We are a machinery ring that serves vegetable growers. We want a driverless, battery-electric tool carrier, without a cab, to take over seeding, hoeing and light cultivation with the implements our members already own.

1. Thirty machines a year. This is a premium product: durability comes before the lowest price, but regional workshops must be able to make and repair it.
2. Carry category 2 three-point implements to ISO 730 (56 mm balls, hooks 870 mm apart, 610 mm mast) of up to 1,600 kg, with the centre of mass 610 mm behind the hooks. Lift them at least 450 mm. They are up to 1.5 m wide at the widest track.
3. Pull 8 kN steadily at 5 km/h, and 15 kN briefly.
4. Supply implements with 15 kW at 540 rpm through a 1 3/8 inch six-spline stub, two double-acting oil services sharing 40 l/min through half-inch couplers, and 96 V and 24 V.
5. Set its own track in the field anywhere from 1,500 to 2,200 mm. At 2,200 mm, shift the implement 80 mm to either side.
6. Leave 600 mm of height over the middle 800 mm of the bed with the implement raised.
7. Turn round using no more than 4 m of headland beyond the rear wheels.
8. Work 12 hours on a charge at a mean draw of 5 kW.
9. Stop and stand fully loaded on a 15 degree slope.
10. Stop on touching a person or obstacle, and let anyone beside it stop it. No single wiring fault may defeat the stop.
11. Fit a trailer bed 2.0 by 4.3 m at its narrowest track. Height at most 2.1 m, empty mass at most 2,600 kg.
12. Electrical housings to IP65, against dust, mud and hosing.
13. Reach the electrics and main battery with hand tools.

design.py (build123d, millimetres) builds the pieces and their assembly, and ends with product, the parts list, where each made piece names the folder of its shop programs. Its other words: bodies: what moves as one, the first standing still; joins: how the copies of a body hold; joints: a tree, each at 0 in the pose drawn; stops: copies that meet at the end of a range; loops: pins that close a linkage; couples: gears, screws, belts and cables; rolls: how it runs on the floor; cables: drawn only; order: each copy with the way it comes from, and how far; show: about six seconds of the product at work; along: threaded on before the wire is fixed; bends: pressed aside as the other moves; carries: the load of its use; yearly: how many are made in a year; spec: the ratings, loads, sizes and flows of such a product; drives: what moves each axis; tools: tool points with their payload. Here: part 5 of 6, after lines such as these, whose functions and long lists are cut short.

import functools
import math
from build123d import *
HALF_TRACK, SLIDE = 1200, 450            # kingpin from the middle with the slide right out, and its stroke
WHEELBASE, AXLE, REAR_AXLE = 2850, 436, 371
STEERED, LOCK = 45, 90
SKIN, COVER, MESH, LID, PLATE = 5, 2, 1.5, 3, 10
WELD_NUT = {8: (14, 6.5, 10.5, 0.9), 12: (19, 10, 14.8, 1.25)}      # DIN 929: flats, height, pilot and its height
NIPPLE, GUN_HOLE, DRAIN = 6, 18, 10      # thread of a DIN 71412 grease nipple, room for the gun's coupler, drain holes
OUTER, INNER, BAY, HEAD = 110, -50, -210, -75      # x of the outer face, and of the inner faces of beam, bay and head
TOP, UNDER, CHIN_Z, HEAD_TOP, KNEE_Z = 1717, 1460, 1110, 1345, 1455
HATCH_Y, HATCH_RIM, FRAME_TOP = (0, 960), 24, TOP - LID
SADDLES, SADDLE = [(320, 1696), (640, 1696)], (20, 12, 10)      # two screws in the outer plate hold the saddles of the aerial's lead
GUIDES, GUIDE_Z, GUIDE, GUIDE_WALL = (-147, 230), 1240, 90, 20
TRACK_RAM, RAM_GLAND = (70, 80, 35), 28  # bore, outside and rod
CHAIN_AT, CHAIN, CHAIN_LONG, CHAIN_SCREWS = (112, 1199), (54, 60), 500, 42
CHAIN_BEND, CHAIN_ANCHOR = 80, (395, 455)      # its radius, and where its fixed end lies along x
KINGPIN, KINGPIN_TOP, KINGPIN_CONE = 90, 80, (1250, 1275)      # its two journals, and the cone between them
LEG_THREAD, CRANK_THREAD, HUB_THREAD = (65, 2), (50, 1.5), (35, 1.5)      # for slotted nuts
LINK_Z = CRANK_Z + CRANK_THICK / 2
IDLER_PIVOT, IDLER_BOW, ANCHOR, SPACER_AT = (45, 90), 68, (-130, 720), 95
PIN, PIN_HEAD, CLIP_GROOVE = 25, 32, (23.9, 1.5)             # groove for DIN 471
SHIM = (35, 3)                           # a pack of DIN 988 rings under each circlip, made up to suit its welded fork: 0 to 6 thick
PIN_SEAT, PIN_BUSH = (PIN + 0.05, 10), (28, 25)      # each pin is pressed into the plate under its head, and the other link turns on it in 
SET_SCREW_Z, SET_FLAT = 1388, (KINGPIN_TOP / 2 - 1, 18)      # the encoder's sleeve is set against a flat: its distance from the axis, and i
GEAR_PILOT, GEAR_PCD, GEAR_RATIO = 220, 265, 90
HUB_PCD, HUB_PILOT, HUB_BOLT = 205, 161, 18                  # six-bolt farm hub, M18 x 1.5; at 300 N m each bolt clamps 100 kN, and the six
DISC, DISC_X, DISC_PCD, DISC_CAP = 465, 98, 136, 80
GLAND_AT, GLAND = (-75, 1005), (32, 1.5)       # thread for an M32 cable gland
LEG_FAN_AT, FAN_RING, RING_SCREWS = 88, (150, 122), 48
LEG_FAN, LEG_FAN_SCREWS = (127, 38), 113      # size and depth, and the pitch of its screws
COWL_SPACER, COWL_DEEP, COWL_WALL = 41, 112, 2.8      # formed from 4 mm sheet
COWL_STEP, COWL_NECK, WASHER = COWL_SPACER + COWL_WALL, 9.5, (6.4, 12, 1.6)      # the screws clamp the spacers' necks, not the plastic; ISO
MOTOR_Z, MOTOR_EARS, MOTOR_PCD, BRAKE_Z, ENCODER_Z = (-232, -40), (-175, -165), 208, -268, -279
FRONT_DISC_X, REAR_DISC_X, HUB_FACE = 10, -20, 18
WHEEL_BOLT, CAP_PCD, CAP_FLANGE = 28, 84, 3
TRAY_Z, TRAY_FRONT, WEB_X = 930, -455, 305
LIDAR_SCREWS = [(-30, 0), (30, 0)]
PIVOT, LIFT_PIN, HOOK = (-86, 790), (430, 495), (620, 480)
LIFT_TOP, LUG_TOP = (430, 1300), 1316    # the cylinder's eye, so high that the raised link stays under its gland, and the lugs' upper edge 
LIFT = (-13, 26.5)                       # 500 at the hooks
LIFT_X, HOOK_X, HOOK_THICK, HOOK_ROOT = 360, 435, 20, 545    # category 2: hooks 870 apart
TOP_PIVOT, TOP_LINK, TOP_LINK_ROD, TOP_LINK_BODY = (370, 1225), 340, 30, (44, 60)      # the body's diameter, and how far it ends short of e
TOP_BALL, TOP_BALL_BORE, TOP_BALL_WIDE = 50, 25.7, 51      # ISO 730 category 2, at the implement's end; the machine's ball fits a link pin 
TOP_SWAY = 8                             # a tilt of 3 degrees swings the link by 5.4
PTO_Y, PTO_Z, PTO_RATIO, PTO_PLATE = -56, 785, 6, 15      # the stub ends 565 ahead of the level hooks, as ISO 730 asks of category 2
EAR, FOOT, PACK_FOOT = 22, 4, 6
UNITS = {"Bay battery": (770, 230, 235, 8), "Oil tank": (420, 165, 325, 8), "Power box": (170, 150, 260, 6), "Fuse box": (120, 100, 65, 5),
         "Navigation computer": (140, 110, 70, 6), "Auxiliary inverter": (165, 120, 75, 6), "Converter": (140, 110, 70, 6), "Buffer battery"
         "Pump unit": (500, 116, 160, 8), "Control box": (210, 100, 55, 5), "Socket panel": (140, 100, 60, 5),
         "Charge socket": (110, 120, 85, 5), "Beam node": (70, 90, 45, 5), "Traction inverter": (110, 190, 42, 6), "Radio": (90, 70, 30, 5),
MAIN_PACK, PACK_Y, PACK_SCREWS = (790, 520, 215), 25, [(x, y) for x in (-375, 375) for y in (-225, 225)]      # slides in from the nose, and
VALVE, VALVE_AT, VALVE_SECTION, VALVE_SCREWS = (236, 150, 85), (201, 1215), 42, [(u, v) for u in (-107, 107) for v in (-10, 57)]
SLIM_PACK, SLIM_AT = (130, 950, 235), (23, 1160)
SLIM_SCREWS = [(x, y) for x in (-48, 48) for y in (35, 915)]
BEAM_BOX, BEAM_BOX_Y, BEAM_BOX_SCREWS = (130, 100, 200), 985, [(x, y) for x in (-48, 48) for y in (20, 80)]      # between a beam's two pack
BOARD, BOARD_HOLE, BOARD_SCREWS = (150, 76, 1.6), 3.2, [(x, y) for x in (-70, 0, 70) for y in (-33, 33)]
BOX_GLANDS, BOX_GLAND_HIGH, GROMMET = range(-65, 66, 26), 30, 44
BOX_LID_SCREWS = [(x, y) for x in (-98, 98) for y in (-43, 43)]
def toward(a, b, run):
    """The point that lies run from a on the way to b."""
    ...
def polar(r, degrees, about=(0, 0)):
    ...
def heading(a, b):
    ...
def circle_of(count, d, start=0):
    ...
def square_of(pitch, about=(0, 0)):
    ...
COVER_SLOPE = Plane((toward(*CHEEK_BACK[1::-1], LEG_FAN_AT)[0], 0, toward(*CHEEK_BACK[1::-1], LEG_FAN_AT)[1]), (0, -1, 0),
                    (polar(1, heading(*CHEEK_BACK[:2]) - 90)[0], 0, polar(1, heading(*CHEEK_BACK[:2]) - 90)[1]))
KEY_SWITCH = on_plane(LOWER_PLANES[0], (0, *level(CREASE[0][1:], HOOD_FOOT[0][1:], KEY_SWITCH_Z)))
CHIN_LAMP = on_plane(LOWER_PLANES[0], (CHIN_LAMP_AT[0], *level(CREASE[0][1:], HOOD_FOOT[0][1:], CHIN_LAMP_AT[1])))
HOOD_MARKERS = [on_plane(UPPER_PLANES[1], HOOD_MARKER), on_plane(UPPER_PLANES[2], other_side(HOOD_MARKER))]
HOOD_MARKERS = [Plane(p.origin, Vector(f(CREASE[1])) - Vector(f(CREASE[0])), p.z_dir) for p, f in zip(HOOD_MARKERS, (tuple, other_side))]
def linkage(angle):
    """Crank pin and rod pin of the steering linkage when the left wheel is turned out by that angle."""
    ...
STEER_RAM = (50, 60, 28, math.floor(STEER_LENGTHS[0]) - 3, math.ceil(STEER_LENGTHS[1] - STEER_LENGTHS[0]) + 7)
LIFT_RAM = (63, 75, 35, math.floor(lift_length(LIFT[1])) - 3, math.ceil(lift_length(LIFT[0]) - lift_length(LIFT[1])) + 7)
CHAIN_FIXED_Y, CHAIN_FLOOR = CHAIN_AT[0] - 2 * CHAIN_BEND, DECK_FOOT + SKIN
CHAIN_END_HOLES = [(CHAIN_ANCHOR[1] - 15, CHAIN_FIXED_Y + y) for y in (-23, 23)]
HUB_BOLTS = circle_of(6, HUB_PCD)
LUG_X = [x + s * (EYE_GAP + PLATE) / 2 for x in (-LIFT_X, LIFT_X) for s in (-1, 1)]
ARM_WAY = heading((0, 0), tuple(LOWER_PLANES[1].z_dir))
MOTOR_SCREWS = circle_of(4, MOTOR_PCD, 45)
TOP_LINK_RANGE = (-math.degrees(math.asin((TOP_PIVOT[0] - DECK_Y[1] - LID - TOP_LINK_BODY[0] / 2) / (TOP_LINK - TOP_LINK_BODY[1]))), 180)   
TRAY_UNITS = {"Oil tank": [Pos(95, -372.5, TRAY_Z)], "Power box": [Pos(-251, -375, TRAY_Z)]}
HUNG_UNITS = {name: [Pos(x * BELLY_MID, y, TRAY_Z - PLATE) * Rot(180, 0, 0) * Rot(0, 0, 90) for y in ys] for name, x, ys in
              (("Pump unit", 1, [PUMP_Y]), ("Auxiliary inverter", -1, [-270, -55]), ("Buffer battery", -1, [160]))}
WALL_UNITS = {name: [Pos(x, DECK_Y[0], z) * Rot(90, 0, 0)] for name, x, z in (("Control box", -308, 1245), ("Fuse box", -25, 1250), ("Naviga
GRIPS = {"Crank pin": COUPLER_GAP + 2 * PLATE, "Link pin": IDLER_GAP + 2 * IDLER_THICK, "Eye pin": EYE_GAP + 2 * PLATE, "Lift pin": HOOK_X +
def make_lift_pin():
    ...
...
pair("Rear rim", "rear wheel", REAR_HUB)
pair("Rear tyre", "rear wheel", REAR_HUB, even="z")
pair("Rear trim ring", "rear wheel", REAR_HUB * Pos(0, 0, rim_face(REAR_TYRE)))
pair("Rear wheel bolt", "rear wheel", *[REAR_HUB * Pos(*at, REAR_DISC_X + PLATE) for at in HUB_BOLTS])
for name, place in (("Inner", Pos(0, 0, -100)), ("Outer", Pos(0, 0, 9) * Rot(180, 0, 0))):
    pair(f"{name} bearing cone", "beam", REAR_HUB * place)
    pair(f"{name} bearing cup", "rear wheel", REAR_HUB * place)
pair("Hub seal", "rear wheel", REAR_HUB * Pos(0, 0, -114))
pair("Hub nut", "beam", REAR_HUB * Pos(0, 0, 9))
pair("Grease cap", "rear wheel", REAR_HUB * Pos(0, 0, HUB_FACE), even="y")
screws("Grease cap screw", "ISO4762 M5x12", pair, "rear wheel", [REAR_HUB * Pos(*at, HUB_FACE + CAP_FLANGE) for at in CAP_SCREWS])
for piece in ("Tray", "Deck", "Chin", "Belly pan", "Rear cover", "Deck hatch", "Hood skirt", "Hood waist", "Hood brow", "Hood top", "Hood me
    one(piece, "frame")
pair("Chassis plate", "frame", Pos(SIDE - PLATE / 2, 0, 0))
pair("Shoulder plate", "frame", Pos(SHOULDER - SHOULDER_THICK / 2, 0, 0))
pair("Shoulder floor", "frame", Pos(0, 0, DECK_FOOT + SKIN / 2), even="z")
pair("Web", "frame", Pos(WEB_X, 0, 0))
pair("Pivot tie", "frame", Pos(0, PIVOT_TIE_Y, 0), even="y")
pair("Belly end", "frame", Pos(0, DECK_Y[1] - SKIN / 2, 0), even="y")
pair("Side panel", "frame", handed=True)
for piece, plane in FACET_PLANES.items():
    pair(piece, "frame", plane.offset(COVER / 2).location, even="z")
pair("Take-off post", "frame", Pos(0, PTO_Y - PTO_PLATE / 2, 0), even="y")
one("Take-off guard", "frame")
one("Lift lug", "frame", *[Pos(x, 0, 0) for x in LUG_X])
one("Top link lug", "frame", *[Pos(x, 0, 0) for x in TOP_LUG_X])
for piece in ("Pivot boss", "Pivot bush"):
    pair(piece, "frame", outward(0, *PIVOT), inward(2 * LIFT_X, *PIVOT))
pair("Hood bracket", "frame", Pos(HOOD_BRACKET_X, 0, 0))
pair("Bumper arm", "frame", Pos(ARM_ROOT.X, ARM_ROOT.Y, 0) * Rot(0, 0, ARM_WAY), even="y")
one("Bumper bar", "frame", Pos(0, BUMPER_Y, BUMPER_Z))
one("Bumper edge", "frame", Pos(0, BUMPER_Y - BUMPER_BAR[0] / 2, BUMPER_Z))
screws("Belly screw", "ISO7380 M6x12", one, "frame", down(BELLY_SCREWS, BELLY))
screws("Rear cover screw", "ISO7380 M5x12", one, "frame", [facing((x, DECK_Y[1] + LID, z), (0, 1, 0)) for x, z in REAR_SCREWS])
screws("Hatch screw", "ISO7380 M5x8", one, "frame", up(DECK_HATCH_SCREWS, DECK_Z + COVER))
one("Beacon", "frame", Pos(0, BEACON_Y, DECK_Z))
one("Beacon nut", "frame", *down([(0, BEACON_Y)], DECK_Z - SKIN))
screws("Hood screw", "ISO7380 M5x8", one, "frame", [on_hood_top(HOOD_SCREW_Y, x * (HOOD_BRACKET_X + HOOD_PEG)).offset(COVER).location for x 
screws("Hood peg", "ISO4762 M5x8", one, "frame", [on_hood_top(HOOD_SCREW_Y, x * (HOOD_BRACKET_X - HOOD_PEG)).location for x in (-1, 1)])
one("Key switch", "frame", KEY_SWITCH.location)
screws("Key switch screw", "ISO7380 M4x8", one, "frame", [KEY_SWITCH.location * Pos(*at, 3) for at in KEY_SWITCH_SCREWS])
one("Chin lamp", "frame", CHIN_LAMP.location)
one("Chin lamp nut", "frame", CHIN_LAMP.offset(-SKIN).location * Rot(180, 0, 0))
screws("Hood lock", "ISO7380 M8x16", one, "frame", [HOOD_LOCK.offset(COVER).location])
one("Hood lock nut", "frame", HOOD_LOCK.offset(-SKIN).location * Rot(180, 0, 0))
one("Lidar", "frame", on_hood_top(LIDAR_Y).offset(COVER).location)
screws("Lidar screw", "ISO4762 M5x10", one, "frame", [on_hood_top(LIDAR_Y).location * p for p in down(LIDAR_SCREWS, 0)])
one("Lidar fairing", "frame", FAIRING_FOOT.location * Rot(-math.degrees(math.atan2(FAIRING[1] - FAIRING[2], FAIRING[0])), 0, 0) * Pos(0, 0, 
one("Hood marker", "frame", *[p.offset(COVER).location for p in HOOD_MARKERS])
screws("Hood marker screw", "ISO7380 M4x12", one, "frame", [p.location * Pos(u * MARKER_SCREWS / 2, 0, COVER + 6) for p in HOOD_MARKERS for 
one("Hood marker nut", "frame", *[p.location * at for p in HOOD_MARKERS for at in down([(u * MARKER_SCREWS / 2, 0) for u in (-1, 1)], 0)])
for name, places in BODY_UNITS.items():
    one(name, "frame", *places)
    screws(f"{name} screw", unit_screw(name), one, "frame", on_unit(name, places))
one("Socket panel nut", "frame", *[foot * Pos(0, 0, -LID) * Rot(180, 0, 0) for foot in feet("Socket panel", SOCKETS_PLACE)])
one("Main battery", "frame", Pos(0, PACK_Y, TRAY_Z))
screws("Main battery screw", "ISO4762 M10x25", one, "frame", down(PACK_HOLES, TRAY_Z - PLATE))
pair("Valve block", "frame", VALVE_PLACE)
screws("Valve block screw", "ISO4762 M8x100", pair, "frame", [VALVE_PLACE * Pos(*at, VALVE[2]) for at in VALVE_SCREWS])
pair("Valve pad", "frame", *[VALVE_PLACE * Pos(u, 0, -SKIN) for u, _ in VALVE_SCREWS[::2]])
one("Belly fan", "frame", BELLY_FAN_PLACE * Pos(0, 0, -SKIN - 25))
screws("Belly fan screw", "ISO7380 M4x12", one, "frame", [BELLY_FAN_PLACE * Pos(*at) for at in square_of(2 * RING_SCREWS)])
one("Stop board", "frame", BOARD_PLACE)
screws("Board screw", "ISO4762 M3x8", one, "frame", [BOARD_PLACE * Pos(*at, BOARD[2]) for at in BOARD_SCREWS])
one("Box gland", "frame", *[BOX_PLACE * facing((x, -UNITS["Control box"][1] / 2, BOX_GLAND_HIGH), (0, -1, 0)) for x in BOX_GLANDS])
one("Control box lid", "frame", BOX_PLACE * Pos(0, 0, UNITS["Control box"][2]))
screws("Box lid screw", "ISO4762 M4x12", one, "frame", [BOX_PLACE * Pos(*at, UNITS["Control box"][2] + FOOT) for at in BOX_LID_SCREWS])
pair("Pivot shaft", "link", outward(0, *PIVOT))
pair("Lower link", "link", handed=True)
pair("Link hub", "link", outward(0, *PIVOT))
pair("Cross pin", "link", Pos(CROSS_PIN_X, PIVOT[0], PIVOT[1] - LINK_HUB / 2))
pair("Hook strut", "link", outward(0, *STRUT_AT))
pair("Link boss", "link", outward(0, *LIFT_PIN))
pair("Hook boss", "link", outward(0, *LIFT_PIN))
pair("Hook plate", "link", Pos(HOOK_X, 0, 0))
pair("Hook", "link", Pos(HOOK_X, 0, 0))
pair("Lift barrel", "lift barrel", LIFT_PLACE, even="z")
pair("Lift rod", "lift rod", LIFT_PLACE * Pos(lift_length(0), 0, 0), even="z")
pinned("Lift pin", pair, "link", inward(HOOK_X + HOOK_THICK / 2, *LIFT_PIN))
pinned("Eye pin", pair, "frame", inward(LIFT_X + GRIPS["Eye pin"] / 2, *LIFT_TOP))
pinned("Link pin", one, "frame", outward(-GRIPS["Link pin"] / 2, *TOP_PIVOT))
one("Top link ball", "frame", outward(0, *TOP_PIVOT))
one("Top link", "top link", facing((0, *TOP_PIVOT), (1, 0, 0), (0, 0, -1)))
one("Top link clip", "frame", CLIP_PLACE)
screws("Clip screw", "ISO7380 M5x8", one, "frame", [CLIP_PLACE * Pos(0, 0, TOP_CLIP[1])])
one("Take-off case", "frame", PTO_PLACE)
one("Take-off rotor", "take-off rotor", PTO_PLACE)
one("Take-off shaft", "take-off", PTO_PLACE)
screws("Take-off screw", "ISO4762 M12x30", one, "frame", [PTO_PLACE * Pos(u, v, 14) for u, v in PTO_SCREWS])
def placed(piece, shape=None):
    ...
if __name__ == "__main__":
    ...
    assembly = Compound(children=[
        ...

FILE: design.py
        *placed("Lift barrel", make_ram_barrel(LIFT_RAM, (115, 255, 120))),  # Lift barrel
        *placed("Lift rod", make_ram_rod(LIFT_RAM, 30)),  # Lift rod
        *placed("Lift pin", make_lift_pin()),  # Lift pin
        *placed("Lift pin shim", make_shim()),  # Lift pin shim
        *placed("Lift pin circlip", make_circlip()),  # Lift pin circlip
        *placed("Top link", make_top_link()),  # Top link
        *placed("Top link ball", make_top_ball()),  # Top link ball
        *placed("Top link clip", make_top_link_clip()),  # Top link clip
        *placed("Clip screw"),  # Clip screw
        *placed("Take-off case", make_take_off_case()),  # Take-off case
        *placed("Take-off rotor", make_take_off_rotor()),  # Take-off rotor
        *placed("Take-off shaft", make_take_off_shaft()),  # Take-off shaft
        *placed("Take-off screw"),  # Take-off screw
    ])


# ================================================================ the product
GREY, YELLOW, BLACK = "#33383b paint", "#e3ac12 paint", "#1b1c1e plastic"
S355, SHEET, ALLOY, BRONZE, AXLE_STEEL = "structural steel S355", "steel DC01", "aluminium 5052-H32", "phosphor bronze", "alloy steel 42CrMo4"
hands = lambda *names: [f"{name} {side}" for name in names for side in SIDES]
MADE = [
    (S355, GREY, hands("Outer plate", "Inner plate", "Beam back", "Head pan") + [
        "Bay wall", "Bay end", "Beam floor", "Bay top", "Bay gusset", "Lid", "Front post", "Head plate", "Head deck", "Steering column", "Column gusset", "Socket", "Socket cap", "Bulkhead", "Fan wall", "Front eye", "Rear eye",
        "Head post", "Idler boss", "Anchor fin", "Anchor back", "Anchor tail", "Anchor lug", "Stub axle", "Guide flange", "Guide sleeve", "Coupler plate", "Coupler spacer", "Idler plate", "Idler hub",
        "Leg boss", "Leg top", "Leg nose", "Leg plate", "Leg cheek", "Leg sole", "Thrust collar", "Cover bar", "Feeler arm", "Feeler bar", "Rear hub", "Tray", "Deck", "Chin", "Pivot tie", "Belly end",
        "Chassis plate", "Shoulder plate", "Shoulder floor", "Web", "Take-off post", "Lift lug", "Top link lug", "Pivot boss", "Hood bracket", "Bumper arm", "Bumper bar",
        "Hook strut", "Hook plate", "Link boss", "Hook boss", "Valve pad", "Handle"]),
    (S355, YELLOW, hands("Leg liner", "Head front", "Lower link") + ["Link hub"]),
    (AXLE_STEEL, "chrome", ["Guide tube"]),
    (SHEET, GREY, hands("Side panel") + ["Grille mesh", "Leg cover", "Wheel disc", "Belly pan", "Rear cover", "Deck hatch", "Take-off guard", "Chain trough", "Lower facet", "Upper facet"]),
    (SHEET, YELLOW, hands("Pod") + ["Grille frame", "Fan ring", "Shield frame", "Stop cup wall", "Stop cup floor"]),
    (ALLOY, YELLOW, ["Hood skirt", "Hood waist", "Hood brow", "Hood top", "Lidar fairing", "Front trim ring", "Rear trim ring"]),
    (ALLOY, GREY, ["Hood mesh"]),
    (BRONZE, GREY, ["Guide bush"]),
    (BRONZE, "bronze", ["Guide ring", "Lower kingpin bush", "Upper kingpin bush", "Pivot bush"]),
    (AXLE_STEEL, "blackened steel", ["Kingpin"]),
    (AXLE_STEEL, "chrome", ["Crank pin", "Link pin", "Eye pin", "Lift pin"]),
    (AXLE_STEEL, GREY, ["Steering crank"]),
    ("steel C45", "blackened steel", ["Pivot shaft"]),
    ("ASA", "#33383b plastic", ["Motor cowl"]),
    ("FR4", "green", ["Stop board"]),
]


def thread(male, d, pitch, start, end, spots=((0, 0),)):
    return [{"male": male, "d": d, "pitch": pitch, "from": [*at, start], "to": [*at, end]} for at in spots]


def bought(name, material, finish, grams=None, threads=None):
    return {"bought": name, "material": material, "finish": finish, **({"grams": grams} if grams else {}), **({"threads": threads} if threads else {})}


GEARBOX = "planetary wheel gearbox 90:1, 4500 N m, with taper rollers, oil bath, face seal and vented motor lantern"
# Each brake has two sets of springs. The first, 25 N m, slows the empty machine by 0.45 g, under the 0.5 g that would lift its rear wheels. The second, 20 N m, falls in half a second later,
# as its coil's current dies away through a diode. Together they give 18.6 kN: 1.9 times what holds the loaded machine on 15 degrees, where it stops from 6 km/h in 1.4 m.
# The leg's fan blows along the whole length of the motor's fins, 0.3 m2, and out by the shield and the lantern: at 12 kW the drive settles 60 to 80 K over the air.
MOTOR = "finned brushless traction motor 96 V 12 kW, 52 N m peak, with two-stage spring brake 25 + 20 N m (24 V, 22 W to hold off), encoder and winding sensor"
TAKE_OFF = "planetary gear motor 96 V 18 kW, 6:1, 540 rpm, finned, with its own cooling fan, encoder and shaft seal"
RAM = "double-acting hydraulic cylinder {}/{} x {}, 180 bar, with {}"
TRACK_CYLINDER = RAM.format(TRACK_RAM[0], TRACK_RAM[2], SLIDE, "lock valves in its cap, feed pipe, position sensor and floating rod flange")
STEER_CYLINDER = RAM.format(STEER_RAM[0], STEER_RAM[2], STEER_RAM[4], "bushed eyes and load-holding valves")
LIFT_CYLINDER = RAM.format(LIFT_RAM[0], LIFT_RAM[2], LIFT_RAM[4], "bushed eyes, load-holding valve, float valve and position sensor")
ENCODER, BOX = "absolute ring encoder 80 bore, with set screw, 24 V, CANopen", "die-cast enclosure 210 x 100 x 59 with clear lid, IP67"
PACK = "lithium NMC battery pack 96 V {} kWh, with BMS on CAN, contactor, interlock, protection, fuse and thermistors, IP67"
TURNBUCKLE = f"short category 2 top link, turnbuckle {TOP_LINK}, with a ball at each end, bores {PIN} and {TOP_BALL_BORE}"
FRONT_WHEEL, REAR_WHEEL = "wheel 260/70 R20 on rim W8x20, 6 x 205", "wheel 240/70 R16 on rim W8x16, 6 x 205"
BOUGHT = {
    **{piece: {"bought": size, "finish": "blackened steel"} for piece, size in SCREWS.items()},      # black zinc flake, all set with thread locker
    "Front tyre": bought(FRONT_WHEEL, "rubber", "black rubber", 36000), "Front rim": bought(FRONT_WHEEL, "steel", GREY, 27000),
    "Rear tyre": bought(REAR_WHEEL, "rubber", "black rubber", 26000), "Rear rim": bought(REAR_WHEEL, "steel", GREY, 18000),
    **{f"{axle} wheel bolt": bought(f"wheel bolt M18x1.5 x {WHEEL_BOLT}", "steel", "blackened steel", threads=thread(True, HUB_BOLT, 1.5, 0, -WHEEL_BOLT)) for axle in ("Front", "Rear")},
    "Wheel gearbox": bought(GEARBOX, "steel", GREY, 17000, thread(False, 6, 1, MOTOR_EARS[1], MOTOR_EARS[1] + 14, MOTOR_SCREWS)),
    "Wheel gearbox hub": bought(GEARBOX, "steel", GREY, 18000, thread(False, HUB_BOLT, 1.5, FRONT_DISC_X, FRONT_DISC_X - 20, HUB_BOLTS) + thread(False, 10, 1.5, DISC_X, DISC_X - 20, circle_of(4, DISC_PCD))),
    "Wheel gearbox sun": bought(GEARBOX, "steel", "steel", 6000),
    "Traction motor": bought(MOTOR, "aluminium", "aluminium", 15000), "Traction rotor": bought(MOTOR, "steel", "steel", 8000),
    "Traction brake": bought(MOTOR, "steel", "blackened steel", 3800), "Traction encoder": bought(MOTOR, "aluminium", BLACK, 150),
    "Traction inverter": bought("motor inverter 96 V 250 A peak, CAN, with safe torque off and brake output", "aluminium", "aluminium", 2200),
    "Take-off case": bought(TAKE_OFF, "aluminium", GREY, 34000), "Take-off rotor": bought(TAKE_OFF, "steel", "steel", 16000), "Take-off shaft": bought(TAKE_OFF, "steel", "steel", 8000),
    "Track barrel": bought(TRACK_CYLINDER, "steel", GREY, 9500), "Track rod": bought(TRACK_CYLINDER, "steel", "chrome", 5000),
    "Steering barrel": bought(STEER_CYLINDER, "steel", GREY, 6000), "Steering rod": bought(STEER_CYLINDER, "steel", "chrome", 2400),
    "Lift barrel": bought(LIFT_CYLINDER, "steel", GREY, 10000), "Lift rod": bought(LIFT_CYLINDER, "steel", "chrome", 4200),
    "Steering encoder": bought(ENCODER, "aluminium", BLACK, 300), "Encoder sleeve": bought(ENCODER, "steel", "steel", 500, [{"male": False, "d": 5, "pitch": 0.8, "from": [-46, 0, SET_SCREW_Z - HEAD_TOP], "to": [-KINGPIN_TOP / 2, 0, SET_SCREW_Z - HEAD_TOP]}]),
    "V-ring": bought("V-ring seal V-120L", "rubber NBR", "black rubber"), "Kingpin plug": bought("sealing plug for a 32 bore", "rubber EPDM", "black rubber"),
    **{name: bought(f"dry bearing bush {PIN} x {PIN_BUSH[0]} x {long}, bronze-backed, PTFE-lined", "phosphor bronze", "bronze") for name, long in (("Link bush", PIN_BUSH[1]), ("Coupler bush", PLATE))},
    **{f"Thrust {part} washer": bought("thrust ball bearing 51118", "steel", "steel", 330) for part in ("housing", "shaft")},
    **{f"{where} bearing {part}": bought(f"taper roller bearing {number}", "steel", "steel") for where, number in (("Inner", 32010), ("Outer", 32008)) for part in ("cone", "cup")},
    "Hub seal": bought("cassette shaft seal 60 x 85 x 10", "rubber NBR", "black rubber"), "Wiper": bought("snap-in rod wiper 90 x 98 x 5", "TPU", "black rubber"),
    "Grease cap": bought("flanged hub cap 68 with gasket, 3 holes on 84", "steel", GREY),
    "Grease nipple": bought("grease nipple DIN 71412 A M6", "steel", "zinc steel", 3, thread(True, NIPPLE, 1, 0, -5.5)),
    **{f"{name} nut": bought(f"weld nut DIN 929 M{d}", "mild steel S235", GREY, threads=thread(False, d, pitch, -WELD_NUT[d][3], WELD_NUT[d][1] - WELD_NUT[d][3]))
       for d, pitch, names in ((8, 1.25, ("Bay battery", "Hood lock")), (12, 1.75, ("Aerial", "Beacon"))) for name in names},
    **{name: bought(f"self-locking slotted nut M{d}x{pitch}", "steel", "zinc steel", threads=thread(False, d, pitch, 0, thick)) for name, d, pitch, thick in (("Leg nut", *LEG_THREAD, 12), ("Crank nut", *CRANK_THREAD, 11), ("Hub nut", *HUB_THREAD, 8))},
    "Kingpin key": bought("parallel key DIN 6885 A 25x14x70", "steel", "steel"),
    "Cross pin": bought("spring pin ISO 8752 16x70", "steel", "blackened steel"), "Ring pin": bought("spring pin ISO 8752 12x95", "steel", "blackened steel"),
    "Idler screw": bought("shoulder screw ISO 7379 25x120 M20", "steel", "blackened steel", threads=thread(True, 20, 2.5, 0, -22)),
    **{f"{pin} circlip": {**bought("circlip DIN 471 25x1.2", "spring steel", "blackened steel"), "flexible": True} for pin in GRIPS},
    **{f"{pin} shim": bought(f"pack of shim rings DIN 988 {PIN} x {SHIM[0]}", "steel", "zinc steel") for pin in GRIPS},
    "Cowl spacer": bought(f"shouldered spacer 14 x 6.6 x {COWL_SPACER}, neck {COWL_NECK}", "free-cutting steel 11SMnPb30", "zinc steel"), "Cowl washer": {"bought": "ISO7089 M6", "finish": "blackened steel"},
    "Energy chain": bought(f"energy chain 46 x 54 inside, bend radius {CHAIN_BEND}, for running on its side, with moving end bracket", "PA6-GF30", BLACK, 1500),
    "Chain anchor": bought("fixed end bracket with strain relief, for an energy chain", "PA6-GF30", BLACK, 150, thread(False, 6, 1, 0, 12, [(x, y - CHAIN_FIXED_Y) for x, y in CHAIN_END_HOLES])),
    "Top link clip": {**bought(f"spring clip for a {TOP_LINK_BODY[0]} tube", "spring steel", "zinc steel"), "flexible": True},
    "Top link": bought(TURNBUCKLE, "steel", GREY), "Top link ball": bought(TURNBUCKLE, "steel", "steel"),
    "Hook": bought("automatic weld-on lower link hook, category 2", S355, GREY),
    "Main battery": bought(PACK.format(28) + ", on runners", "aluminium", "aluminium", 176000, thread(False, 10, 1.5, 0, 20, PACK_SCREWS)),
    "Bay battery": bought(PACK.format(12.5), "aluminium", BLACK, 78000),
    "Slim battery": bought(PACK.format(8.5), "aluminium", "aluminium", 54000, thread(False, 8, 1.25, 0, 14, SLIM_SCREWS)),
    "Buffer battery": bought("sealed lead battery 24 V 12 Ah", "ABS", BLACK, 7600),
    "Converter": bought("DC converter 96 V to 24 V 50 A", "aluminium", "aluminium", 2200),
    "Auxiliary inverter": bought("motor inverter 96 V 350 A peak, CAN, with safe torque off", "aluminium", "aluminium", 2900),
    "Power box": bought("power distribution box 96 V 600 A: fuses, precharge, two contactors, isolator, insulation monitor", "aluminium", BLACK, 7000),
    "Beam box": bought("power distribution box 96 V 300 A: four fused ways, precharge and contactor, IP67", "aluminium", BLACK, 2800, thread(False, 6, 1, 0, 12, BEAM_BOX_SCREWS)),
    "Radio": bought("radio 24 V 6 W: LTE modem and UHF remote-stop receiver with two safety contacts, CAN, IP67", "aluminium", BLACK, 300),
    "Edge relay": bought("safety relay 24 V 3 W for an 8k2 contact edge, category 3, two force-guided contacts, IP67", "PA6-GF30", BLACK, 200),
    "Saddle": bought("cable tie saddle with M5 insert", "PA6", BLACK, 4, thread(False, 5, 0.8, 0, SADDLE[2] - 2)),
    "Chin lamp": bought("LED indicator lamp 22 mm, amber, 24 V 0.5 W, IP67", "PC", "#d9861c plastic", 25, thread(True, 22, 1, 0, -16)),
    "Fuse box": bought("distribution box 24 V 60 A: main relay, twelve blade fuses, CAN junction", "PA6-GF30", BLACK, 700),
    "Key switch": bought("key switch 22 mm, off, on and reset, 24 V 3 A, IP67", "PA6-GF30", BLACK, 70),
    "Navigation computer": bought("vehicle computer 24 V 40 W with safety controller and inertial unit", "aluminium", BLACK, 1800),
    "Beam node": bought("CAN input and output controller module 24 V 15 A, IP67", "aluminium", BLACK, 400),
    "Pump unit": bought("speed-controlled electric gear pump 96 V 10 kW, 50 l/min to 105 bar, 29 l/min at 180 bar, with relief valve and pressure sensor", "aluminium", BLACK, 34000),
    "Oil tank": bought("oil tank 27 l, filled with 23 l, with baffle, breather, return filter and 24 V 60 W fan cooler", "aluminium", BLACK, 30000),
    "Valve block": bought("manifold with five proportional cartridge sections 24 V, CAN controller and four half-inch couplers", "aluminium", "aluminium", 12000),
    "Socket panel": bought("implement sockets 96 V 100 A and 24 V 25 A", "PA6-GF30", BLACK, 900),
    "Charge socket": bought("DC charging socket 320 A with pilot, plug-present and CAN contacts, in its box", "PA6-GF30", BLACK, 1400),
    "Control box": bought(BOX, "aluminium", "aluminium", 600, thread(False, 3, 0.5, FOOT + 8, FOOT, BOARD_SCREWS) + thread(False, 4, 0.7, UNITS["Control box"][2], UNITS["Control box"][2] - 12, BOX_LID_SCREWS)
                          + [{"male": False, "d": 16, "pitch": 1.5, "from": [x, -50, BOX_GLAND_HIGH], "to": [x, -46, BOX_GLAND_HIGH]} for x in BOX_GLANDS]),
    "Control box lid": bought(BOX, "PC", "clear", 100),
    "Bay fan": bought("fan 120 x 25, 24 V 10 W, IP68", "PBT-GF30", BLACK, 220),
    "Belly fan": bought("fan 112 x 25, 24 V 20 W, IP68", "PBT-GF30", BLACK, 230, thread(False, 4, 0.7, 25, 0, square_of(2 * RING_SCREWS))),
    "Leg fan": bought("fan 127 x 38, 24 V 60 W, IP68", "PBT-GF30", BLACK, 450, thread(False, 4, 0.7, LEG_FAN[1], 0, square_of(LEG_FAN_SCREWS))),
    **{name: bought("LED marker lamp 24 V 1 W", "PC", "#55595c plastic", 50) for name in ("Side marker", "Hood marker")},

    "Stop button": bought("emergency stop switch 22 mm, two break contacts, 24 V 3 A", "PA6-GF30", "#d8231c plastic", 60, thread(True, 22, 1, 0, -16)),
    **{name: bought("switch nut M22x1", "PA6-GF30", BLACK, 4, thread(False, 22, 1, 0, 7)) for name in ("Stop button nut", "Chin lamp nut")},
    "Aerial": bought("whip aerial for LTE and UHF, M12 stud", "brass", BLACK, 60, thread(True, 12, 1.75, 0, -16)),
    "Receiver": bought("RTK satellite receiver with inertial unit, 24 V, M16 stud", "ASA", BLACK, 450, thread(True, 16, 2, 0, -14)),
    "Receiver nut": {"bought": "ISO4035 M16", "finish": "zinc steel"}, **{name: {"bought": "ISO4032 M4", "finish": "zinc steel"} for name in ("Shield nut", "Hood marker nut", "Fan ring nut")},
    "Socket panel nut": {"bought": "ISO4032 M5", "finish": "zinc steel"},
    "Grommet": bought("open grommet for a 44 hole in 5 plate", "rubber EPDM", "black rubber"),
    "Box gland": bought("cable gland M16x1.5", "PA6", BLACK, 8, thread(True, 16, 1.5, 0, -7)),
    "Beacon": bought("LED beacon 24 V 8 W, M12 stud", "PC", "#4db82e plastic", 350, thread(True, 12, 1.75, 0, -16)),
    "Lidar": bought("multilayer 3D lidar sensor 24 V 12 W", "aluminium", "#2a2d30 plastic", 800, thread(False, 5, 0.8, 0, 12, LIDAR_SCREWS)),
    "Gland": bought("cable gland M32x1.5", "PA6", "#33383b plastic", 60, thread(True, *GLAND, 0, -10)),
    "Blanking plug": bought("blanking plug M32x1.5", "PA6", "#33383b plastic", 15, thread(True, *GLAND, 0, -10)),
    "Feeler edge": bought("self-adhesive foam contact bumper 48 x 110 x 310, 8k2", "foam", "#2c2f31 rubber", 500),
    "Bumper edge": bought("self-adhesive foam contact bumper 40 x 110 x 1440", "foam", "#2c2f31 rubber", 1900),
}
PIECES = {name: {"folder": name.lower().replace(" ", "_").replace("-", "_"), "material": material, "finish": finish} for material, finish, names in MADE for name in names}
PIECES["Guide bush"]["inside"] = "bronze"


def of(piece, side=None, body=None):
    """The names of a piece's copies: those of one side (None: the middle), and of one body if that is given."""
    piece = piece if piece in COPIES else f"{piece} {side}"
    return [f"{piece}-{k + 1}" for k, (s, b, _) in enumerate(COPIES[piece]) if s == side and (body is None or b.endswith(body))]


def copy_of(name, side):
    """'Socket' is all copies of that side, 'Socket 2' the second, 'Eye pin/frame' those on that body; pieces of the middle are found from either side."""
    name, _, body = name.partition("/")
    stem, _, last = name.rpartition(" ")
    if last.isdigit():
        return [copy_of(stem + "/" + body, side)[int(last) - 1]]
    return of(name, side, body or None) or of(name, None, body or None)


def joined(how, side, text):
    """'A + B' joins each copy of A to each of B, 'A = B' joins them in turn."""
    found = []
    for item in text.split(", "):
        a, b = (copy_of(name, side) for name in item.replace(" = ", " + ").split(" + "))
        found += [[p, q, how] for p, q in (zip(a, b) if " = " in item else [(p, q) for p in a for q in b])]
    return found


def point(body, side, at):
    return tuple((root(body, side) * Pos(SIDES.get(side, 1) * at[0], at[1], at[2])).position)


def way(body, side, direction):
    return tuple(Vector(point(body, side, direction)) - Vector(point(body, side, (0, 0, 0))))


OUT, IN, FRONT, REAR, UP, DOWN = (1, 0, 0), (-1, 0, 0), (0, -1, 0), (0, 1, 0), (0, 0, 1), (0, 0, -1)


def steps(side, body, *items):
    """Each item is a name (several, joined by &, go in together), then the way it comes from and how far, or a list of moves from its place outward.
    Screws are a name alone: they come along their own axes. A name that ends in * is put copy by copy."""
    found = []
    for item in items:
        name, *move = item if isinstance(item, tuple) else (item,)
        copies = [name + (f" {side}" if side else "")] if name.startswith("@") else [c for n in name.rstrip("*").split(" & ") for c in copy_of(n, side)]
        if name in SCREWS and not move:
            axes = {}
            for c in copies:
                axes.setdefault(tuple(round(v, 4) + 0.0 for v in Plane(COPIES[name][int(c.rpartition("-")[2]) - 1][2]).z_dir), []).append(c)
            found += [{"put": group, "from": axis, "travel": float(SCREWS[name].split("x")[1]) + 3} for axis, group in axes.items()]
        else:
            how = {} if not move else {"path": [way(body, side, m) for m in move[0]]} if len(move) == 1 else {"from": way(body, side, move[0]), "travel": move[1]}
            found += [{"put": group, **how} for group in ([[c] for c in copies] if name.endswith("*") else [copies])]
    return found


def group(name, side, body, *items):
    return [{"group": name + (f" {side}" if side else ""), "steps": steps(side, body, *items)}]


def both(body, *items):
    return [step for side in SIDES for step in steps(side, body, *items)]


JOINS, JOINTS, LOOPS, COUPLES, DRIVES, STOPS, ORDER = [], [], [], [], [], [], []

# ---- the body: MAG-welded chassis, TIG-welded hood
JOINS += joined("weld", None, "Take-off guard + Tray, Lift lug + Guide sleeve 2, Lift lug + Deck, Top link lug + Guide sleeve 2, Top link lug + Deck, "
                "Beacon nut + Deck, Hood lock nut + Chin, Hood waist + Hood skirt, Hood brow + Hood waist, Hood top + Hood brow, Lidar fairing + Hood top")
JOINS += joined("glue", None, "Hood mesh + Hood skirt, Hood mesh + Hood waist, Bumper edge + Bumper bar")
for side in SIDES:                       # a pivot's boss is welded into its flat plate and bored there; the two plates are then lined up on a dummy shaft
    ORDER += group("flank", side, "frame", "Chassis plate", ("Pivot boss 1", OUT, 40)) + group("web", side, "frame", "Web", ("Pivot boss 2", IN, 40))
ORDER += group("chin", None, "frame", "Chin", ("Hood lock nut", REAR, 20)) + group("deck", None, "frame", "Deck", ("Beacon nut", DOWN, 20))
ORDER[-1]["steps"] += both("frame", ("Valve pad", FRONT, 20))
ORDER += group("rear cover", None, "frame", "Rear cover", ("Socket panel", REAR, 30), "Socket panel screw", ("Socket panel nut", FRONT, 20))
ORDER += steps(None, "frame", "Tray", ("Take-off guard", DOWN, 220))
ORDER += both("frame", ("Take-off post", DOWN, 200), ("@web", DOWN, 200), ("Belly end", REAR, 30), ("Pivot tie", DOWN, 200), ("@flank", OUT, 60), ("Chain trough", UP, 200))
ORDER += steps(None, "frame", ("Guide sleeve", OUT, 1100), ("Lift lug & Top link lug", REAR, 100), ("@chin", FRONT, 200), ("@deck", UP, 220))
ORDER += both("frame", ("Shoulder floor", DOWN, 60), ("Shoulder plate", OUT, 50), ("Side panel", OUT, 150), ("Lower facet", FRONT, 60), ("Upper facet", [(0, -40, 60)]), ("Hood bracket", FRONT, 60), ("Bumper arm", (*polar(1, ARM_WAY), 0), 80))
ORDER += steps(None, "frame", ("Bumper bar", DOWN, 60))
ORDER += both("frame", ("Pivot bush 1", IN, 36), ("Pivot bush 2", OUT, 36), ("Grease nipple/frame", DOWN, 40), ("Chain anchor", [(-250, 0, 0), (0, 0, 220)]), "Chain anchor screw")
ORDER += steps(None, "frame", ("Chin lamp", tuple(CHIN_LAMP.z_dir), 40), ("Chin lamp nut", [tuple(-30 * CHIN_LAMP.z_dir), (10, 100, 0), (0, 0, -150)]))
ORDER += steps(None, "frame", ("Take-off case & Take-off rotor & Take-off shaft", DOWN, 250), "Take-off screw", ("Main battery", FRONT, 900), "Main battery screw",
               *[item for name in HUNG_UNITS for item in ((name, DOWN, 220), f"{name} screw")], ("Belly fan", DOWN, 160), "Belly fan screw",
               *[item for name in WALL_UNITS for item in ((name, FRONT, 120), f"{name} screw")],
               ("Box gland", [(0, 0, -9), (0, -150, 0)]), ("Stop board", FRONT, 70), "Board screw", ("Control box lid", FRONT, 30), "Box lid screw",
               *[item for name in reversed(TRAY_UNITS) for item in ((name, FRONT, 250), f"{name} screw")], ("Key switch", tuple(KEY_SWITCH.z_dir), 45), "Key switch screw", "Hood peg",
               ("@rear cover", REAR, 200), "Rear cover screw", ("Top link clip", REAR, 30), "Clip screw", ("Top link & Top link ball", REAR, 100), ("Link pin", IN, 90), ("Link pin shim", OUT, 12), ("Link pin circlip", OUT, 12),
               ("Charge socket", DOWN, 100), ("Charge socket screw", [(0, 0, -100), (-200, 0, 0)]), ("Deck hatch", UP, 30), "Hatch screw", ("Beacon", UP, 30), ("Bumper edge", FRONT, 30))
for side, s in SIDES.items():
    JOINS += joined("weld", side, "Web + Tray, Take-off post + Tray, Take-off post + Take-off guard, Belly end + Web, Belly end + Take-off guard, Pivot tie + Web, Pivot tie + Chassis plate, Valve pad + Deck, "
                    "Chassis plate + Tray, Chassis plate + Guide sleeve, Chassis plate + Deck, Chassis plate + Chin, Chain trough + Chassis plate, Guide sleeve + Shoulder plate, "
                    "Shoulder plate + Deck, Shoulder floor + Deck, Shoulder floor + Shoulder plate, Pivot boss 1 + Chassis plate, Pivot boss 2 + Web, Hood bracket + Deck, Bumper arm + Chin, Bumper arm + Bumper bar, "
                    "Side panel + Chassis plate, Side panel + Shoulder floor, Lower facet + Side panel, Upper facet + Lower facet, Upper facet + Deck, "
                    "Link hub + Lower link, Hook strut + Lower link, Hook strut + Hook plate, Link boss + Lower link, Hook boss + Hook plate, Hook + Hook plate")
    JOINS += joined("press", side, f"Pivot bush = Pivot boss, Cross pin + Link hub, Cross pin + Pivot shaft, Lift pin + Hook plate, Eye pin/frame + Lift lug {LUG_X.index(s * max(LUG_X)) + 1}")
    JOINS += joined("snap", side, "Wiper = Guide bush, Lift pin circlip + Lift pin, Eye pin circlip/frame + Eye pin/frame")
    ORDER += steps(side, "frame", ("Track barrel & Track rod", OUT, 620), "Track barrel screw")
    ORDER += group("link", side, "frame", "Lower link", ("Link hub", OUT, 90), ("Hook strut", OUT, 30), ("Link boss", OUT, 30), ("Hook plate", OUT, 30), ("Hook boss", UP, 80), ("Hook", REAR, 30))
ORDER += both("frame", ("Lift barrel & Lift rod", REAR, 200), ("Eye pin/frame", OUT, 70), ("Eye pin shim/frame", IN, 15), ("Eye pin circlip/frame", IN, 15), ("Valve block", REAR, 200), "Valve block screw",
              ("@link", DOWN, 200), ("Pivot shaft", OUT, 160), ("Cross pin", DOWN, 80), ("Lift pin", OUT, 170), ("Lift pin shim", IN, 15), ("Lift pin circlip", IN, 15))
ORDER += steps(None, "frame", ("Belly pan", DOWN, 80), "Belly screw")
JOINS += joined("press", None, "Link pin + Top link lug 1") + joined("snap", None, "Link pin circlip + Link pin")

# ---- each side: MAG-welded beam, leg and links
for side, s in SIDES.items():
    beam, leg = f"{side} beam", f"{side} leg"
    JOINS += joined("weld", side, "Beam floor + Outer plate, Head pan + Outer plate, Head deck + Outer plate, Socket + Outer plate, Steering column + Head pan, Steering column + Head deck, "
                    "Head plate + Head pan, Head plate + Head deck, Head plate + Socket, Thrust collar + Steering column, Column gusset + Thrust collar, Column gusset + Steering column, Column gusset + Head pan, Bulkhead + Outer plate, Bulkhead + Beam floor, Fan wall + Outer plate, Fan wall + Beam floor, "
                    "Leg liner + Outer plate, Leg liner + Inner plate, Inner plate + Beam floor, Beam back + Outer plate, Beam back + Inner plate, Bay end + Inner plate, Bay wall + Beam floor, Bay wall + Bay end, "
                    "Bay top + Outer plate, Bay top + Bay wall, Bay top + Beam back, Head front + Outer plate, Head front + Bay wall, Head front + Head pan, Front eye + Bay wall, Rear eye + Inner plate, "
                    "Anchor fin + Beam floor, Anchor lug + Anchor fin, Anchor back + Anchor lug, Anchor back + Beam floor, Anchor back + Anchor fin, Anchor tail + Anchor back, Anchor tail + Beam floor, "
                    "Bay gusset + Inner plate, Bay gusset 1 + Beam floor, Bay gusset 1 + Bay end, Bay gusset 2 + Bay top, Bay top + Head front, Bay top + Bay end, Front post + Head deck, Front post + Head plate, Front post + Beam floor, Front post + Outer plate, "
                    "Head post 1 + Head post 2, Head post + Head deck, Head post + Beam floor, Head post + Outer plate, Idler boss + Head deck, Bay battery nut + Beam floor, Aerial nut + Beam back, Stub axle + Outer plate, Stub axle + Inner plate, Handle + Lid, Stop cup wall = Stop cup floor, Guide flange = Guide tube, Coupler spacer + Coupler plate, Idler hub + Idler plate, "
                    "Leg cheek + Leg plate, Leg top + Leg cheek, Leg sole + Leg cheek, Leg sole + Leg plate, Leg top + Leg plate, Leg nose + Leg top, Leg nose + Leg sole, Leg boss + Leg top, Leg boss + Leg sole, Cover bar + Leg cheek, Feeler arm + Leg plate, Feeler bar + Feeler arm")
    JOINS += joined("press", side, "Lower kingpin bush + Steering column, Upper kingpin bush + Steering column, Kingpin key + Kingpin, Kingpin + Leg boss, Kingpin plug + Kingpin, V-ring + Leg boss, "
                    "Link bush/leg + Steering crank, Link bush/idler + Idler hub, Coupler bush = Coupler plate, Crank pin + Coupler plate 1, Link pin + Idler plate 1, Eye pin/beam + Anchor lug 2, "
                    "Guide ring = Guide tube, Ring pin = Guide tube, Inner bearing cup + Rear hub, Outer bearing cup + Rear hub, Hub seal + Rear hub")
    JOINS += joined("press", side, "Traction rotor + Wheel gearbox sun")      # the motor's splined shaft slides into the sun, and its flange screws hold it there
    # a stop button's nut is bonded in, so that the button unscrews from outside with its plug
    JOINS += joined("glue", side, "Stop button nut = Stop cup floor, Stop cup wall + Outer plate, Front trim ring + Front rim, Rear trim ring + Rear rim, Feeler edge + Feeler bar")
    JOINS += joined("snap", side, "Grommet + Beam floor, Crank pin circlip + Crank pin, Link pin circlip + Link pin, Eye pin circlip/beam + Eye pin/beam")

    # The leg's crown and the beam's head are welded first, with every seam that touches a bore, and go on the mill to be bored while they are small.
    ORDER += group("crown", side, "leg", "Leg boss", ("Leg top", UP, 40), ("Leg sole", DOWN, 100), ("Leg nose", OUT, 60))
    ORDER += group("head", side, "beam", "Head plate", ("Socket", OUT, 40), ("Head pan", DOWN, 200), ("Steering column", UP, 280), ("Head deck", UP, 40), ("Idler boss", UP, 40), ("Column gusset", DOWN, 40), ("Thrust collar", DOWN, 40))
    ORDER += group("post", side, "beam", "Head post 1", ("Head post 2", FRONT, 30))
    ORDER += group("leg", side, "leg", "Leg plate", ("@crown", OUT, 60), ("Leg cheek 1", FRONT, 40), ("Leg cheek 2", REAR, 40),
                   ("Cover bar", IN, 60), ("Feeler arm", FRONT, 30), ("Feeler bar", FRONT, 30), ("Feeler edge", FRONT, 30), ("Gland", REAR, 20), ("Blanking plug", FRONT, 20))
    ORDER[-1]["steps"][:0] = group("kingpin", side, "leg", "Kingpin", ("Kingpin key", OUT, 30)) + group("cover", side, "leg", "Leg cover", ("Fan ring", IN, 20), "Fan ring screw", ("Fan ring nut", tuple(-COVER_SLOPE.z_dir), 12), ("Leg fan", tuple(-COVER_SLOPE.z_dir), 40), "Leg fan screw") \
        + group("cowl", side, "leg", "Motor cowl", ("Shield frame", IN, 20), "Shield screw", ("Shield nut", OUT, 130))
    ORDER[-1]["steps"] += steps(side, "leg", ("@kingpin", UP, 200), ("Leg nut", DOWN, 20), ("Kingpin plug", DOWN, 20), ("V-ring", UP, 390), ("Thrust shaft washer & Thrust housing washer", UP, 390),
                                ("Traction inverter", [(-2, 0, 0), (0, 0, 135), (-120, 0, 0)]), "Traction inverter screw", ("Wheel gearbox & Wheel gearbox hub & Wheel gearbox sun", OUT, 120), "Gearbox screw", ("Traction motor & Traction rotor & Traction brake & Traction encoder", IN, 180), "Motor screw",
                                ("Cowl spacer", IN, 20), ("@cowl", IN, 130), ("Cowl washer", IN, 20), "Cowl screw", ("@cover", IN, 80), "Leg cover screw",
                                ("Front rim & Front tyre", [(260, 0, 0)]), ("Front wheel bolt", OUT, 140), ("Front trim ring", OUT, 30), ("Wheel disc", OUT, 50), "Disc screw")
    ORDER += group("idler", side, "beam", "Idler hub", ("Idler plate 1", DOWN, 50), ("Idler plate 2", UP, 50), ("Link bush 2", DOWN, 30), ("Link bush 3", UP, 30))
    ORDER += group("crank", side, "beam", "Steering crank", ("Link bush 1", UP, 30))
    ORDER += group("coupler", side, "beam", "Coupler spacer", ("Coupler plate 1", DOWN, 20), ("Coupler plate 2", UP, 20), ("Coupler bush 1", DOWN, 20), ("Coupler bush 2", UP, 20),
                   ("@crank", (*polar(1, heading(*linkage(s * STEERED)[::-1])), 0), 150), ("Crank pin", DOWN, 60), ("Crank pin shim", UP, 15), ("Crank pin circlip", UP, 15))
    ORDER += group("hub", side, "beam", "Rear hub", ("Inner bearing cone & Inner bearing cup", IN, 50), ("Hub seal", IN, 25), ("Outer bearing cone & Outer bearing cup", OUT, 40))
    ORDER += group("lid", side, "beam", "Lid", ("Handle", UP, 20), ("Receiver", UP, 25), ("Receiver nut", DOWN, 20))
    for k in (1, 2):
        ORDER += group(f"gland {k}", side, "beam", f"Guide bush {k}", (f"Wiper {k}", OUT, 15))
        ORDER += group(f"guide {k}", side, "beam", f"Guide tube {k}", (f"Guide flange {k}", OUT, 170), (f"@gland {k}", IN, 220), (f"Guide ring {k}", IN, 60), (f"Ring pin {k}", FRONT, 110))
        ORDER += group(f"stop {k}", side, "beam", f"Stop cup floor {k}", (f"Stop cup wall {k}", OUT, 20), (f"Stop button {k}", OUT, 60), (f"Stop button nut {k}", IN, 30))
    rod_pin = linkage(s * STEERED)[1]
    ORDER += group("side", side, "beam", "Outer plate", ("@head", IN, 200),
                   ("Beam floor", IN, 330), ("@post", IN, 330), ("Front post", IN, 330), ("Anchor fin", DOWN, 30), ("Anchor back", DOWN, 30), ("Anchor tail", DOWN, 30),
                   ("Anchor lug", IN, 120), ("Bulkhead", UP, 270), ("Fan wall", UP, 270), ("Leg liner", IN, 400), ("Beam back", IN, 400), ("Aerial nut", DOWN, 20), ("Inner plate", IN, 200),
                   ("Bay end", IN, 200), ("Bay top", UP, 30), ("Bay gusset", IN, 170), ("Bay wall", IN, 30), ("Head front", FRONT, 120), ("Front eye", IN, 20), ("Rear eye", IN, 20), ("Stub axle", OUT, 120),
                   ("Bay battery nut 1 & Bay battery nut 2", [(0, 0, -20), (-300, 0, 0)]), ("Bay battery nut 3 & Bay battery nut 4", DOWN, 120),
                   ("Grease nipple/beam", IN, 40), ("Lower kingpin bush", DOWN, 80), ("Upper kingpin bush", [(0, 0, 64), (-300, 0, 0)]), ("Steering encoder & Encoder sleeve", [(0, 0, 10), (-300, 0, 0)]), "Encoder screw",
                   ("Sleeve screw", [(*polar(30, 180 + s * STEERED), 0), (-300, 0, 0)]),
                   ("Slim battery", [(0, HATCH_Y[0] + 5 - SLIM_AT[1], 0), (-25, 0, 0), (0, 0, 280)]), "Slim battery screw", ("Beam box", [(0, -200, 0), (-25, 0, 0), (0, 0, 280)]), "Beam box screw",
                   ("Saddle", [(-60, 0, 0), (0, 0, 60)]), "Saddle screw", ("Socket cap", OUT, 20), "Socket cap screw", ("@idler", [(0, 6, 0), (-300, 0, 0)]), ("Idler screw", UP, 400), ("@coupler", IN, 360),
                   ("Steering barrel & Steering rod", IN, 300), ("Eye pin/beam", DOWN, 70), *[(f"Eye pin {part}/beam", [(0, 0, 10), (0, -60, 0), (-120, 0, 0)]) for part in ("shim", "circlip")],
                   ("Link pin", DOWN, 95), ("Link pin shim", [(0, 0, 10), (-150, 0, 0)]), ("Link pin circlip", [(0, 0, 7), (-150, 0, 0)]), ("@leg", DOWN, 400), ("Crank nut", [(0, 0, 29), (0, -70, 0), (-300, 0, 0)]), ("Grommet", [(0, 0, 20), (0, 60, 0), (0, 0, 260)]),
                   ("Bay fan", [(0, 55, 0), (0, 0, 220)]), ("Bay fan screw", [(0, 60, 0), (0, 0, 220)]),
                   *[(name + part, [(0, 80, 0), (x, 0, 0), (0, 0, 220)]) for name, x in (("Radio", -40), ("Edge relay", 40)) for part in ("", " screw")], ("Bay battery", UP, 280), "Bay battery screw", ("Beam node", [(0, 0, 20), (20, 0, 0), (0, 0, 260)]), "Beam node screw", ("@lid", UP, 40), "Lid screw", ("Aerial", UP, 20),
                   ("Grille mesh", FRONT, 30), ("Grille frame", FRONT, 30), "Grille screw", ("Pod", DOWN, 30), ("Pod screw", DOWN, 130), ("@stop 1", OUT, 60), ("@stop 2", OUT, 60), ("Side marker", OUT, 20), "Side marker screw",
                   ("Energy chain", IN, 30), "Chain screw",
                   ("@hub", OUT, 170), ("Hub nut", OUT, 30), ("Grease cap", OUT, 30), "Grease cap screw", ("Rear rim & Rear tyre", OUT, 200), ("Rear wheel bolt", OUT, 160), ("Rear trim ring", OUT, 30))
    ORDER += steps(side, "beam", ("@guide 1", OUT, 210), ("@guide 2", OUT, 210),
                   *[(" & ".join(f"Bush screw {k}" for k in half), [(25, 0, 0), (0, 0, z)]) for half, z in (((1, 2, 3, 4, 7, 8, 9, 10), 200), ((5, 6, 11, 12), -200))],
                   ("@side", OUT, 260), *[(" & ".join(f"Guide screw {k}" for k in four), [(-90, 0, 0), (0, y, 0)]) for four, y in (((1, 2, 3, 4), -300), ((5, 6, 7, 8), 300))],
                   ("Track rod screw", [(-300, 0, 0), (0, 0, 70), (0, -400, 0)]))

    at = lambda *p: point("beam", side, p)
    axle, crank_pin = way("leg", side, (s, 0, 0)), linkage(s * STEERED)[0]
    JOINTS += [
        {"name": f"{side} track", "type": "slide", "on": "frame", "moves": beam, "at": at(-600, GUIDES[0], GUIDE_Z), "axis": (s, 0, 0), "range": [-SLIDE, 0]},
        {"name": f"{side} steering", "type": "hinge", "on": beam, "moves": leg, "at": at(0, 0, 1210), "axis": UP, "range": [-LOCK - STEERED, LOCK - STEERED]},
        {"name": f"{side} drive", "type": "hinge", "on": leg, "moves": f"{side} front wheel", "at": at(0, 0, AXLE), "axis": axle},
        {"name": f"{side} rotor", "type": "hinge", "on": leg, "moves": f"{side} rotor", "at": point("leg", side, (-135, 0, AXLE)), "axis": axle},
        {"name": f"{side} rear wheel", "type": "hinge", "on": beam, "moves": f"{side} rear wheel", "at": at(-45, WHEELBASE, REAR_AXLE), "axis": OUT},
        {"name": f"{side} idler", "type": "hinge", "on": beam, "moves": f"{side} idler", "at": at(*IDLER_PIVOT, LINK_Z), "axis": UP},
        {"name": f"{side} coupler", "type": "hinge", "on": f"{side} idler", "moves": f"{side} coupler", "at": at(*rod_pin, LINK_Z), "axis": UP},
        {"name": f"{side} steering barrel", "type": "hinge", "on": beam, "moves": f"{side} steering barrel", "at": at(*ANCHOR, LINK_Z), "axis": UP},
        {"name": f"{side} steering rod", "type": "slide", "on": f"{side} steering barrel", "moves": f"{side} steering rod", "at": at(*toward(ANCHOR, rod_pin, 400), LINK_Z), "axis": way("beam", side, (*polar(1, heading(ANCHOR, rod_pin)), 0))},
        {"name": f"{side} lift", "type": "hinge", "on": "frame", "moves": f"{side} link", "at": (s * LIFT_X, *PIVOT), "axis": OUT, "range": LIFT},
        {"name": f"{side} lift barrel", "type": "hinge", "on": "frame", "moves": f"{side} lift barrel", "at": (s * LIFT_X, *LIFT_TOP), "axis": OUT},
        {"name": f"{side} lift rod", "type": "slide", "on": f"{side} lift barrel", "moves": f"{side} lift rod", "at": (s * LIFT_X, LIFT_TOP[0], 850), "axis": DOWN}]
    LOOPS += [{"between": [f"{side} coupler", leg], "at": at(*crank_pin, LINK_Z), "axis": UP},
              {"between": [f"{side} steering rod", f"{side} idler"], "at": at(*rod_pin, LINK_Z), "axis": UP},
              {"between": [f"{side} lift rod", f"{side} link"], "at": (s * LIFT_X, *LIFT_PIN), "axis": OUT}]
    COUPLES += [{"follows": f"{side} rotor", "drive": f"{side} drive", "ratio": -GEAR_RATIO, "between": of("Wheel gearbox sun", side) + of("Wheel gearbox hub", side), "unit": True}]
    STOPS += [{"joint": f"{side} track", "at": end, "between": of("Track rod", side) + of("Track barrel", side)} for end in (-SLIDE, 0)]
    # At 180 bar a 70/35 cylinder pulls 52 kN, a 63/35 one 39 and a 50/28 one 24; the lift's lever is 0.47 m or more, the steering linkage's 57 to 129. 12 kW at 3330 rpm is 34 N m, 52 at the peak.
    # The track is changed only while the machine rolls. A cylinder's brake is its load-holding valves
    DRIVES += [{"joint": f"{side} track", "by": of("Track barrel", side) + of("Track rod", side), "rated": 43000, "peak": 51000, "speed": 60, "brake": True},
               {"joint": f"{side} lift", "by": of("Lift barrel", side) + of("Lift rod", side), "rated": 15000, "peak": 18000, "speed": 15, "brake": True},
               {"joint": f"{side} steering", "by": of("Steering barrel", side) + of("Steering rod", side), "rated": 1150, "peak": 1370, "speed": 40, "brake": True},
               {"joint": f"{side} drive", "by": of("Traction motor", side) + of("Traction rotor", side), "rated": 2800, "peak": 4200, "speed": 222, "brake": True}]

ORDER += group("hood", None, "frame", "Hood skirt", ("Hood waist", UP, 60), ("Hood brow", UP, 60), ("Hood top", UP, 40), ("Lidar fairing", UP, 40), ("Hood mesh", REAR, 400), ("Lidar", UP, 30), "Lidar screw", ("Hood marker", FRONT, 60), "Hood marker screw",
               *[(f"Hood marker nut {k + 1}", tuple(-HOOD_MARKERS[k // 2].z_dir), 20) for k in range(4)])
ORDER += steps(None, "frame", ("@hood", [(0, -4, 8), (0, -500, 0)]), "Hood screw", "Hood lock")
# Under 1700 of track a front tyre would touch the lowered link, so there the controller steers past 25 degrees only with the hitch raised.
# When the lidar sees anything within 2 m of a wheel's path the machine slows to 0.4 m/s, from which it stops in 70 mm, within the foam of feelers and bumper; downhill it slows to 0.1 m/s.
# The controller keeps the two links level by their cylinders' sensors, or tilts the implement.
JOINTS += [{"name": "top link", "type": "ball", "on": "frame", "moves": "top link", "at": (0, *TOP_PIVOT), "axis": OUT, "range": {"tilt": [-TOP_SWAY, TOP_SWAY], "lean": [-TOP_SWAY, TOP_SWAY], "turn": TOP_LINK_RANGE}, "holds_by": "hand"},
           {"name": "take-off", "type": "hinge", "on": "frame", "moves": "take-off", "at": (0, PTO_Y + 60, PTO_Z), "axis": FRONT},      # ISO 500: clockwise, seen from the implement
           {"name": "take-off rotor", "type": "hinge", "on": "frame", "moves": "take-off rotor", "at": (0, PTO_Y - 10, PTO_Z), "axis": FRONT}]
STOPS += [{"joint": "top link.turn", "at": end, "between": ["Top link-1", other]} for end, other in zip(TOP_LINK_RANGE, ("Rear cover-1", "Top link clip-1"))]
COUPLES += [{"follows": "take-off rotor", "drive": "take-off", "ratio": PTO_RATIO, "between": ["Take-off rotor-1", "Take-off shaft-1"], "unit": True}]
DRIVES += [{"joint": "take-off", "by": ["Take-off case-1", "Take-off rotor-1"], "rated": 318, "peak": 450, "speed": 3240, "brake": False}]

BODIES = {"frame": []}
for piece, stands in COPIES.items():
    for k, (_, body, _) in enumerate(stands):
        BODIES.setdefault(body, []).append(f"{piece}-{k + 1}")


def cable(d, finish, side, *stretches):
    """Runs through (body, corner, corner, ...) stretches, bent at a little over three diameters, or at a corner's fourth number; those of the right side are mirrored."""
    corners = [(body if body == "frame" else f"{side} {body}", Vector(point(body, side, p)), (*p, 3.3 * d)[3]) for body, *points in stretches for p in points]
    through = []
    for k, (body, p, radius) in enumerate(corners):
        into, out = p - corners[max(k - 1, 0)][1], corners[min(k + 1, len(corners) - 1)][1] - p
        if not into.length or not out.length:
            through.append([body, tuple(p), tuple((into + out).normalized())])
            continue
        run = min(max(radius * math.tan(math.radians(into.get_angle(out)) / 2), d), 0.49 * into.length * (1 + (k == 1)), 0.49 * out.length * (1 + (k == len(corners) - 2)))
        through += [[body, tuple(p + v.normalized() * r), tuple(v.normalized())] for v, r in ((into, -run), (out, run))]
    return {"d": d, "finish": finish, "through": through}

# Supply rails
#   96 V, 600 A: main pack -> power box (fuses, precharge, two contactors). Each way has its own fuse and its own pair of single cores: main pack 95 mm2 (d20), charging socket 70 (d17),
#       take-off inverter (208 A) and pump inverter (116 A) 50 each (d15), the 100 A implement socket 25 (d11), converter 2 x 4, and each beam box 70 (d17), fused at 200 A at both ends.
#       A beam box joins that beam's packs (bay 110 A, slim 75 A) to its traction inverter (139 A, 250 at the peak), each on 35 mm2 (d13), so a chain's one pair carries only the difference:
#       130 A at most, or 160 with the main pack off, which makes 14 W a metre.
#   24 V, 50 A: converter and buffer battery -> fuse box, whose main relay the key switch holds in. From there, each on its own fuse: the 25 A implement socket, the tank's and the belly's fans, beacon,
#       chin lamp, hood markers and stop board; and, by bus cables that also carry CAN, the computer, the power box, both valve blocks and both beam nodes.
#   Stop rail, 24 V 5 A: the stop board breaks its plus with one relay and its return with the other, and the computer reads both back. It feeds the contactors' coils in power box and beam boxes,
#       the valves' coils, the brakes and all four inverters' torque enable. Its two channels run through the four stop buttons, both edge relays and both radios (two contacts each)
#       by way of the nodes and the stop looms, which carry no other supply.
# Consumers
#   traction motor, its brake and encoder, the leg's fan: that leg's inverter, which has 24 V, CAN and the stop rail from the beam's node
#   feeler edge: that beam's edge relay, by a lead of its own through the kingpin;  aerial: that beam's radio, by coax;  lidar, bumper edge: the computer
#   pump motor and its pressure sensor, take-off motor and its encoder: one auxiliary inverter each; CAN and the stop rail run from the power box to the first and on to the second
#   each pack's BMS and contactor: a d6 lead with 24 V from the key, CAN and the interlock loop; the main pack's from the power box, the others' from the beam's node, through bay pack to slim pack
#   charging socket: a d6 lead to the power box with pilot, CAN and plug-present; the packs set the charger's current, and with a plug in no inverter is enabled
#   track, steering and lift cylinders: that side's valve block, by two hoses each (DN6, lift DN8); the track's and the lift's sensors have their own leads to the block
#   steering encoder, bay fan, markers, receiver, radio, edge relay, beam box: the beam's node
# Oil: at 50 l/min it runs at 1.0 m/s in the DN32 suction hose, 4.1 in the DN16 pressure hose and 2.9 in a DN19 return.
# The 96 V rail floats and is watched for leaks. Bonding cores in the looms, plugs, ties and edge sleeves aren't drawn
POWER, LEAD, HOSE = "orange rubber", "black rubber", "black rubber"
CHAIN_TAIL, LANE, LAYER, UPPER_RUN = HEAD - CHAIN_LONG, 13, 8, 1327      # in the chain the cables lie in two layers: hoses and looms in four lanes, one above the other, and the two thick cores between lanes
OVER_PACK, NOSE_GAP = TRAY_Z + MAIN_PACK[2] + 9, -262      # the height of the runs between battery and troughs, and the gap in front of the battery
RIDGE_X, POWER_REAR, VALVE_FOOT = -200, -300, VALVE_AT[1] - VALVE[1] / 2
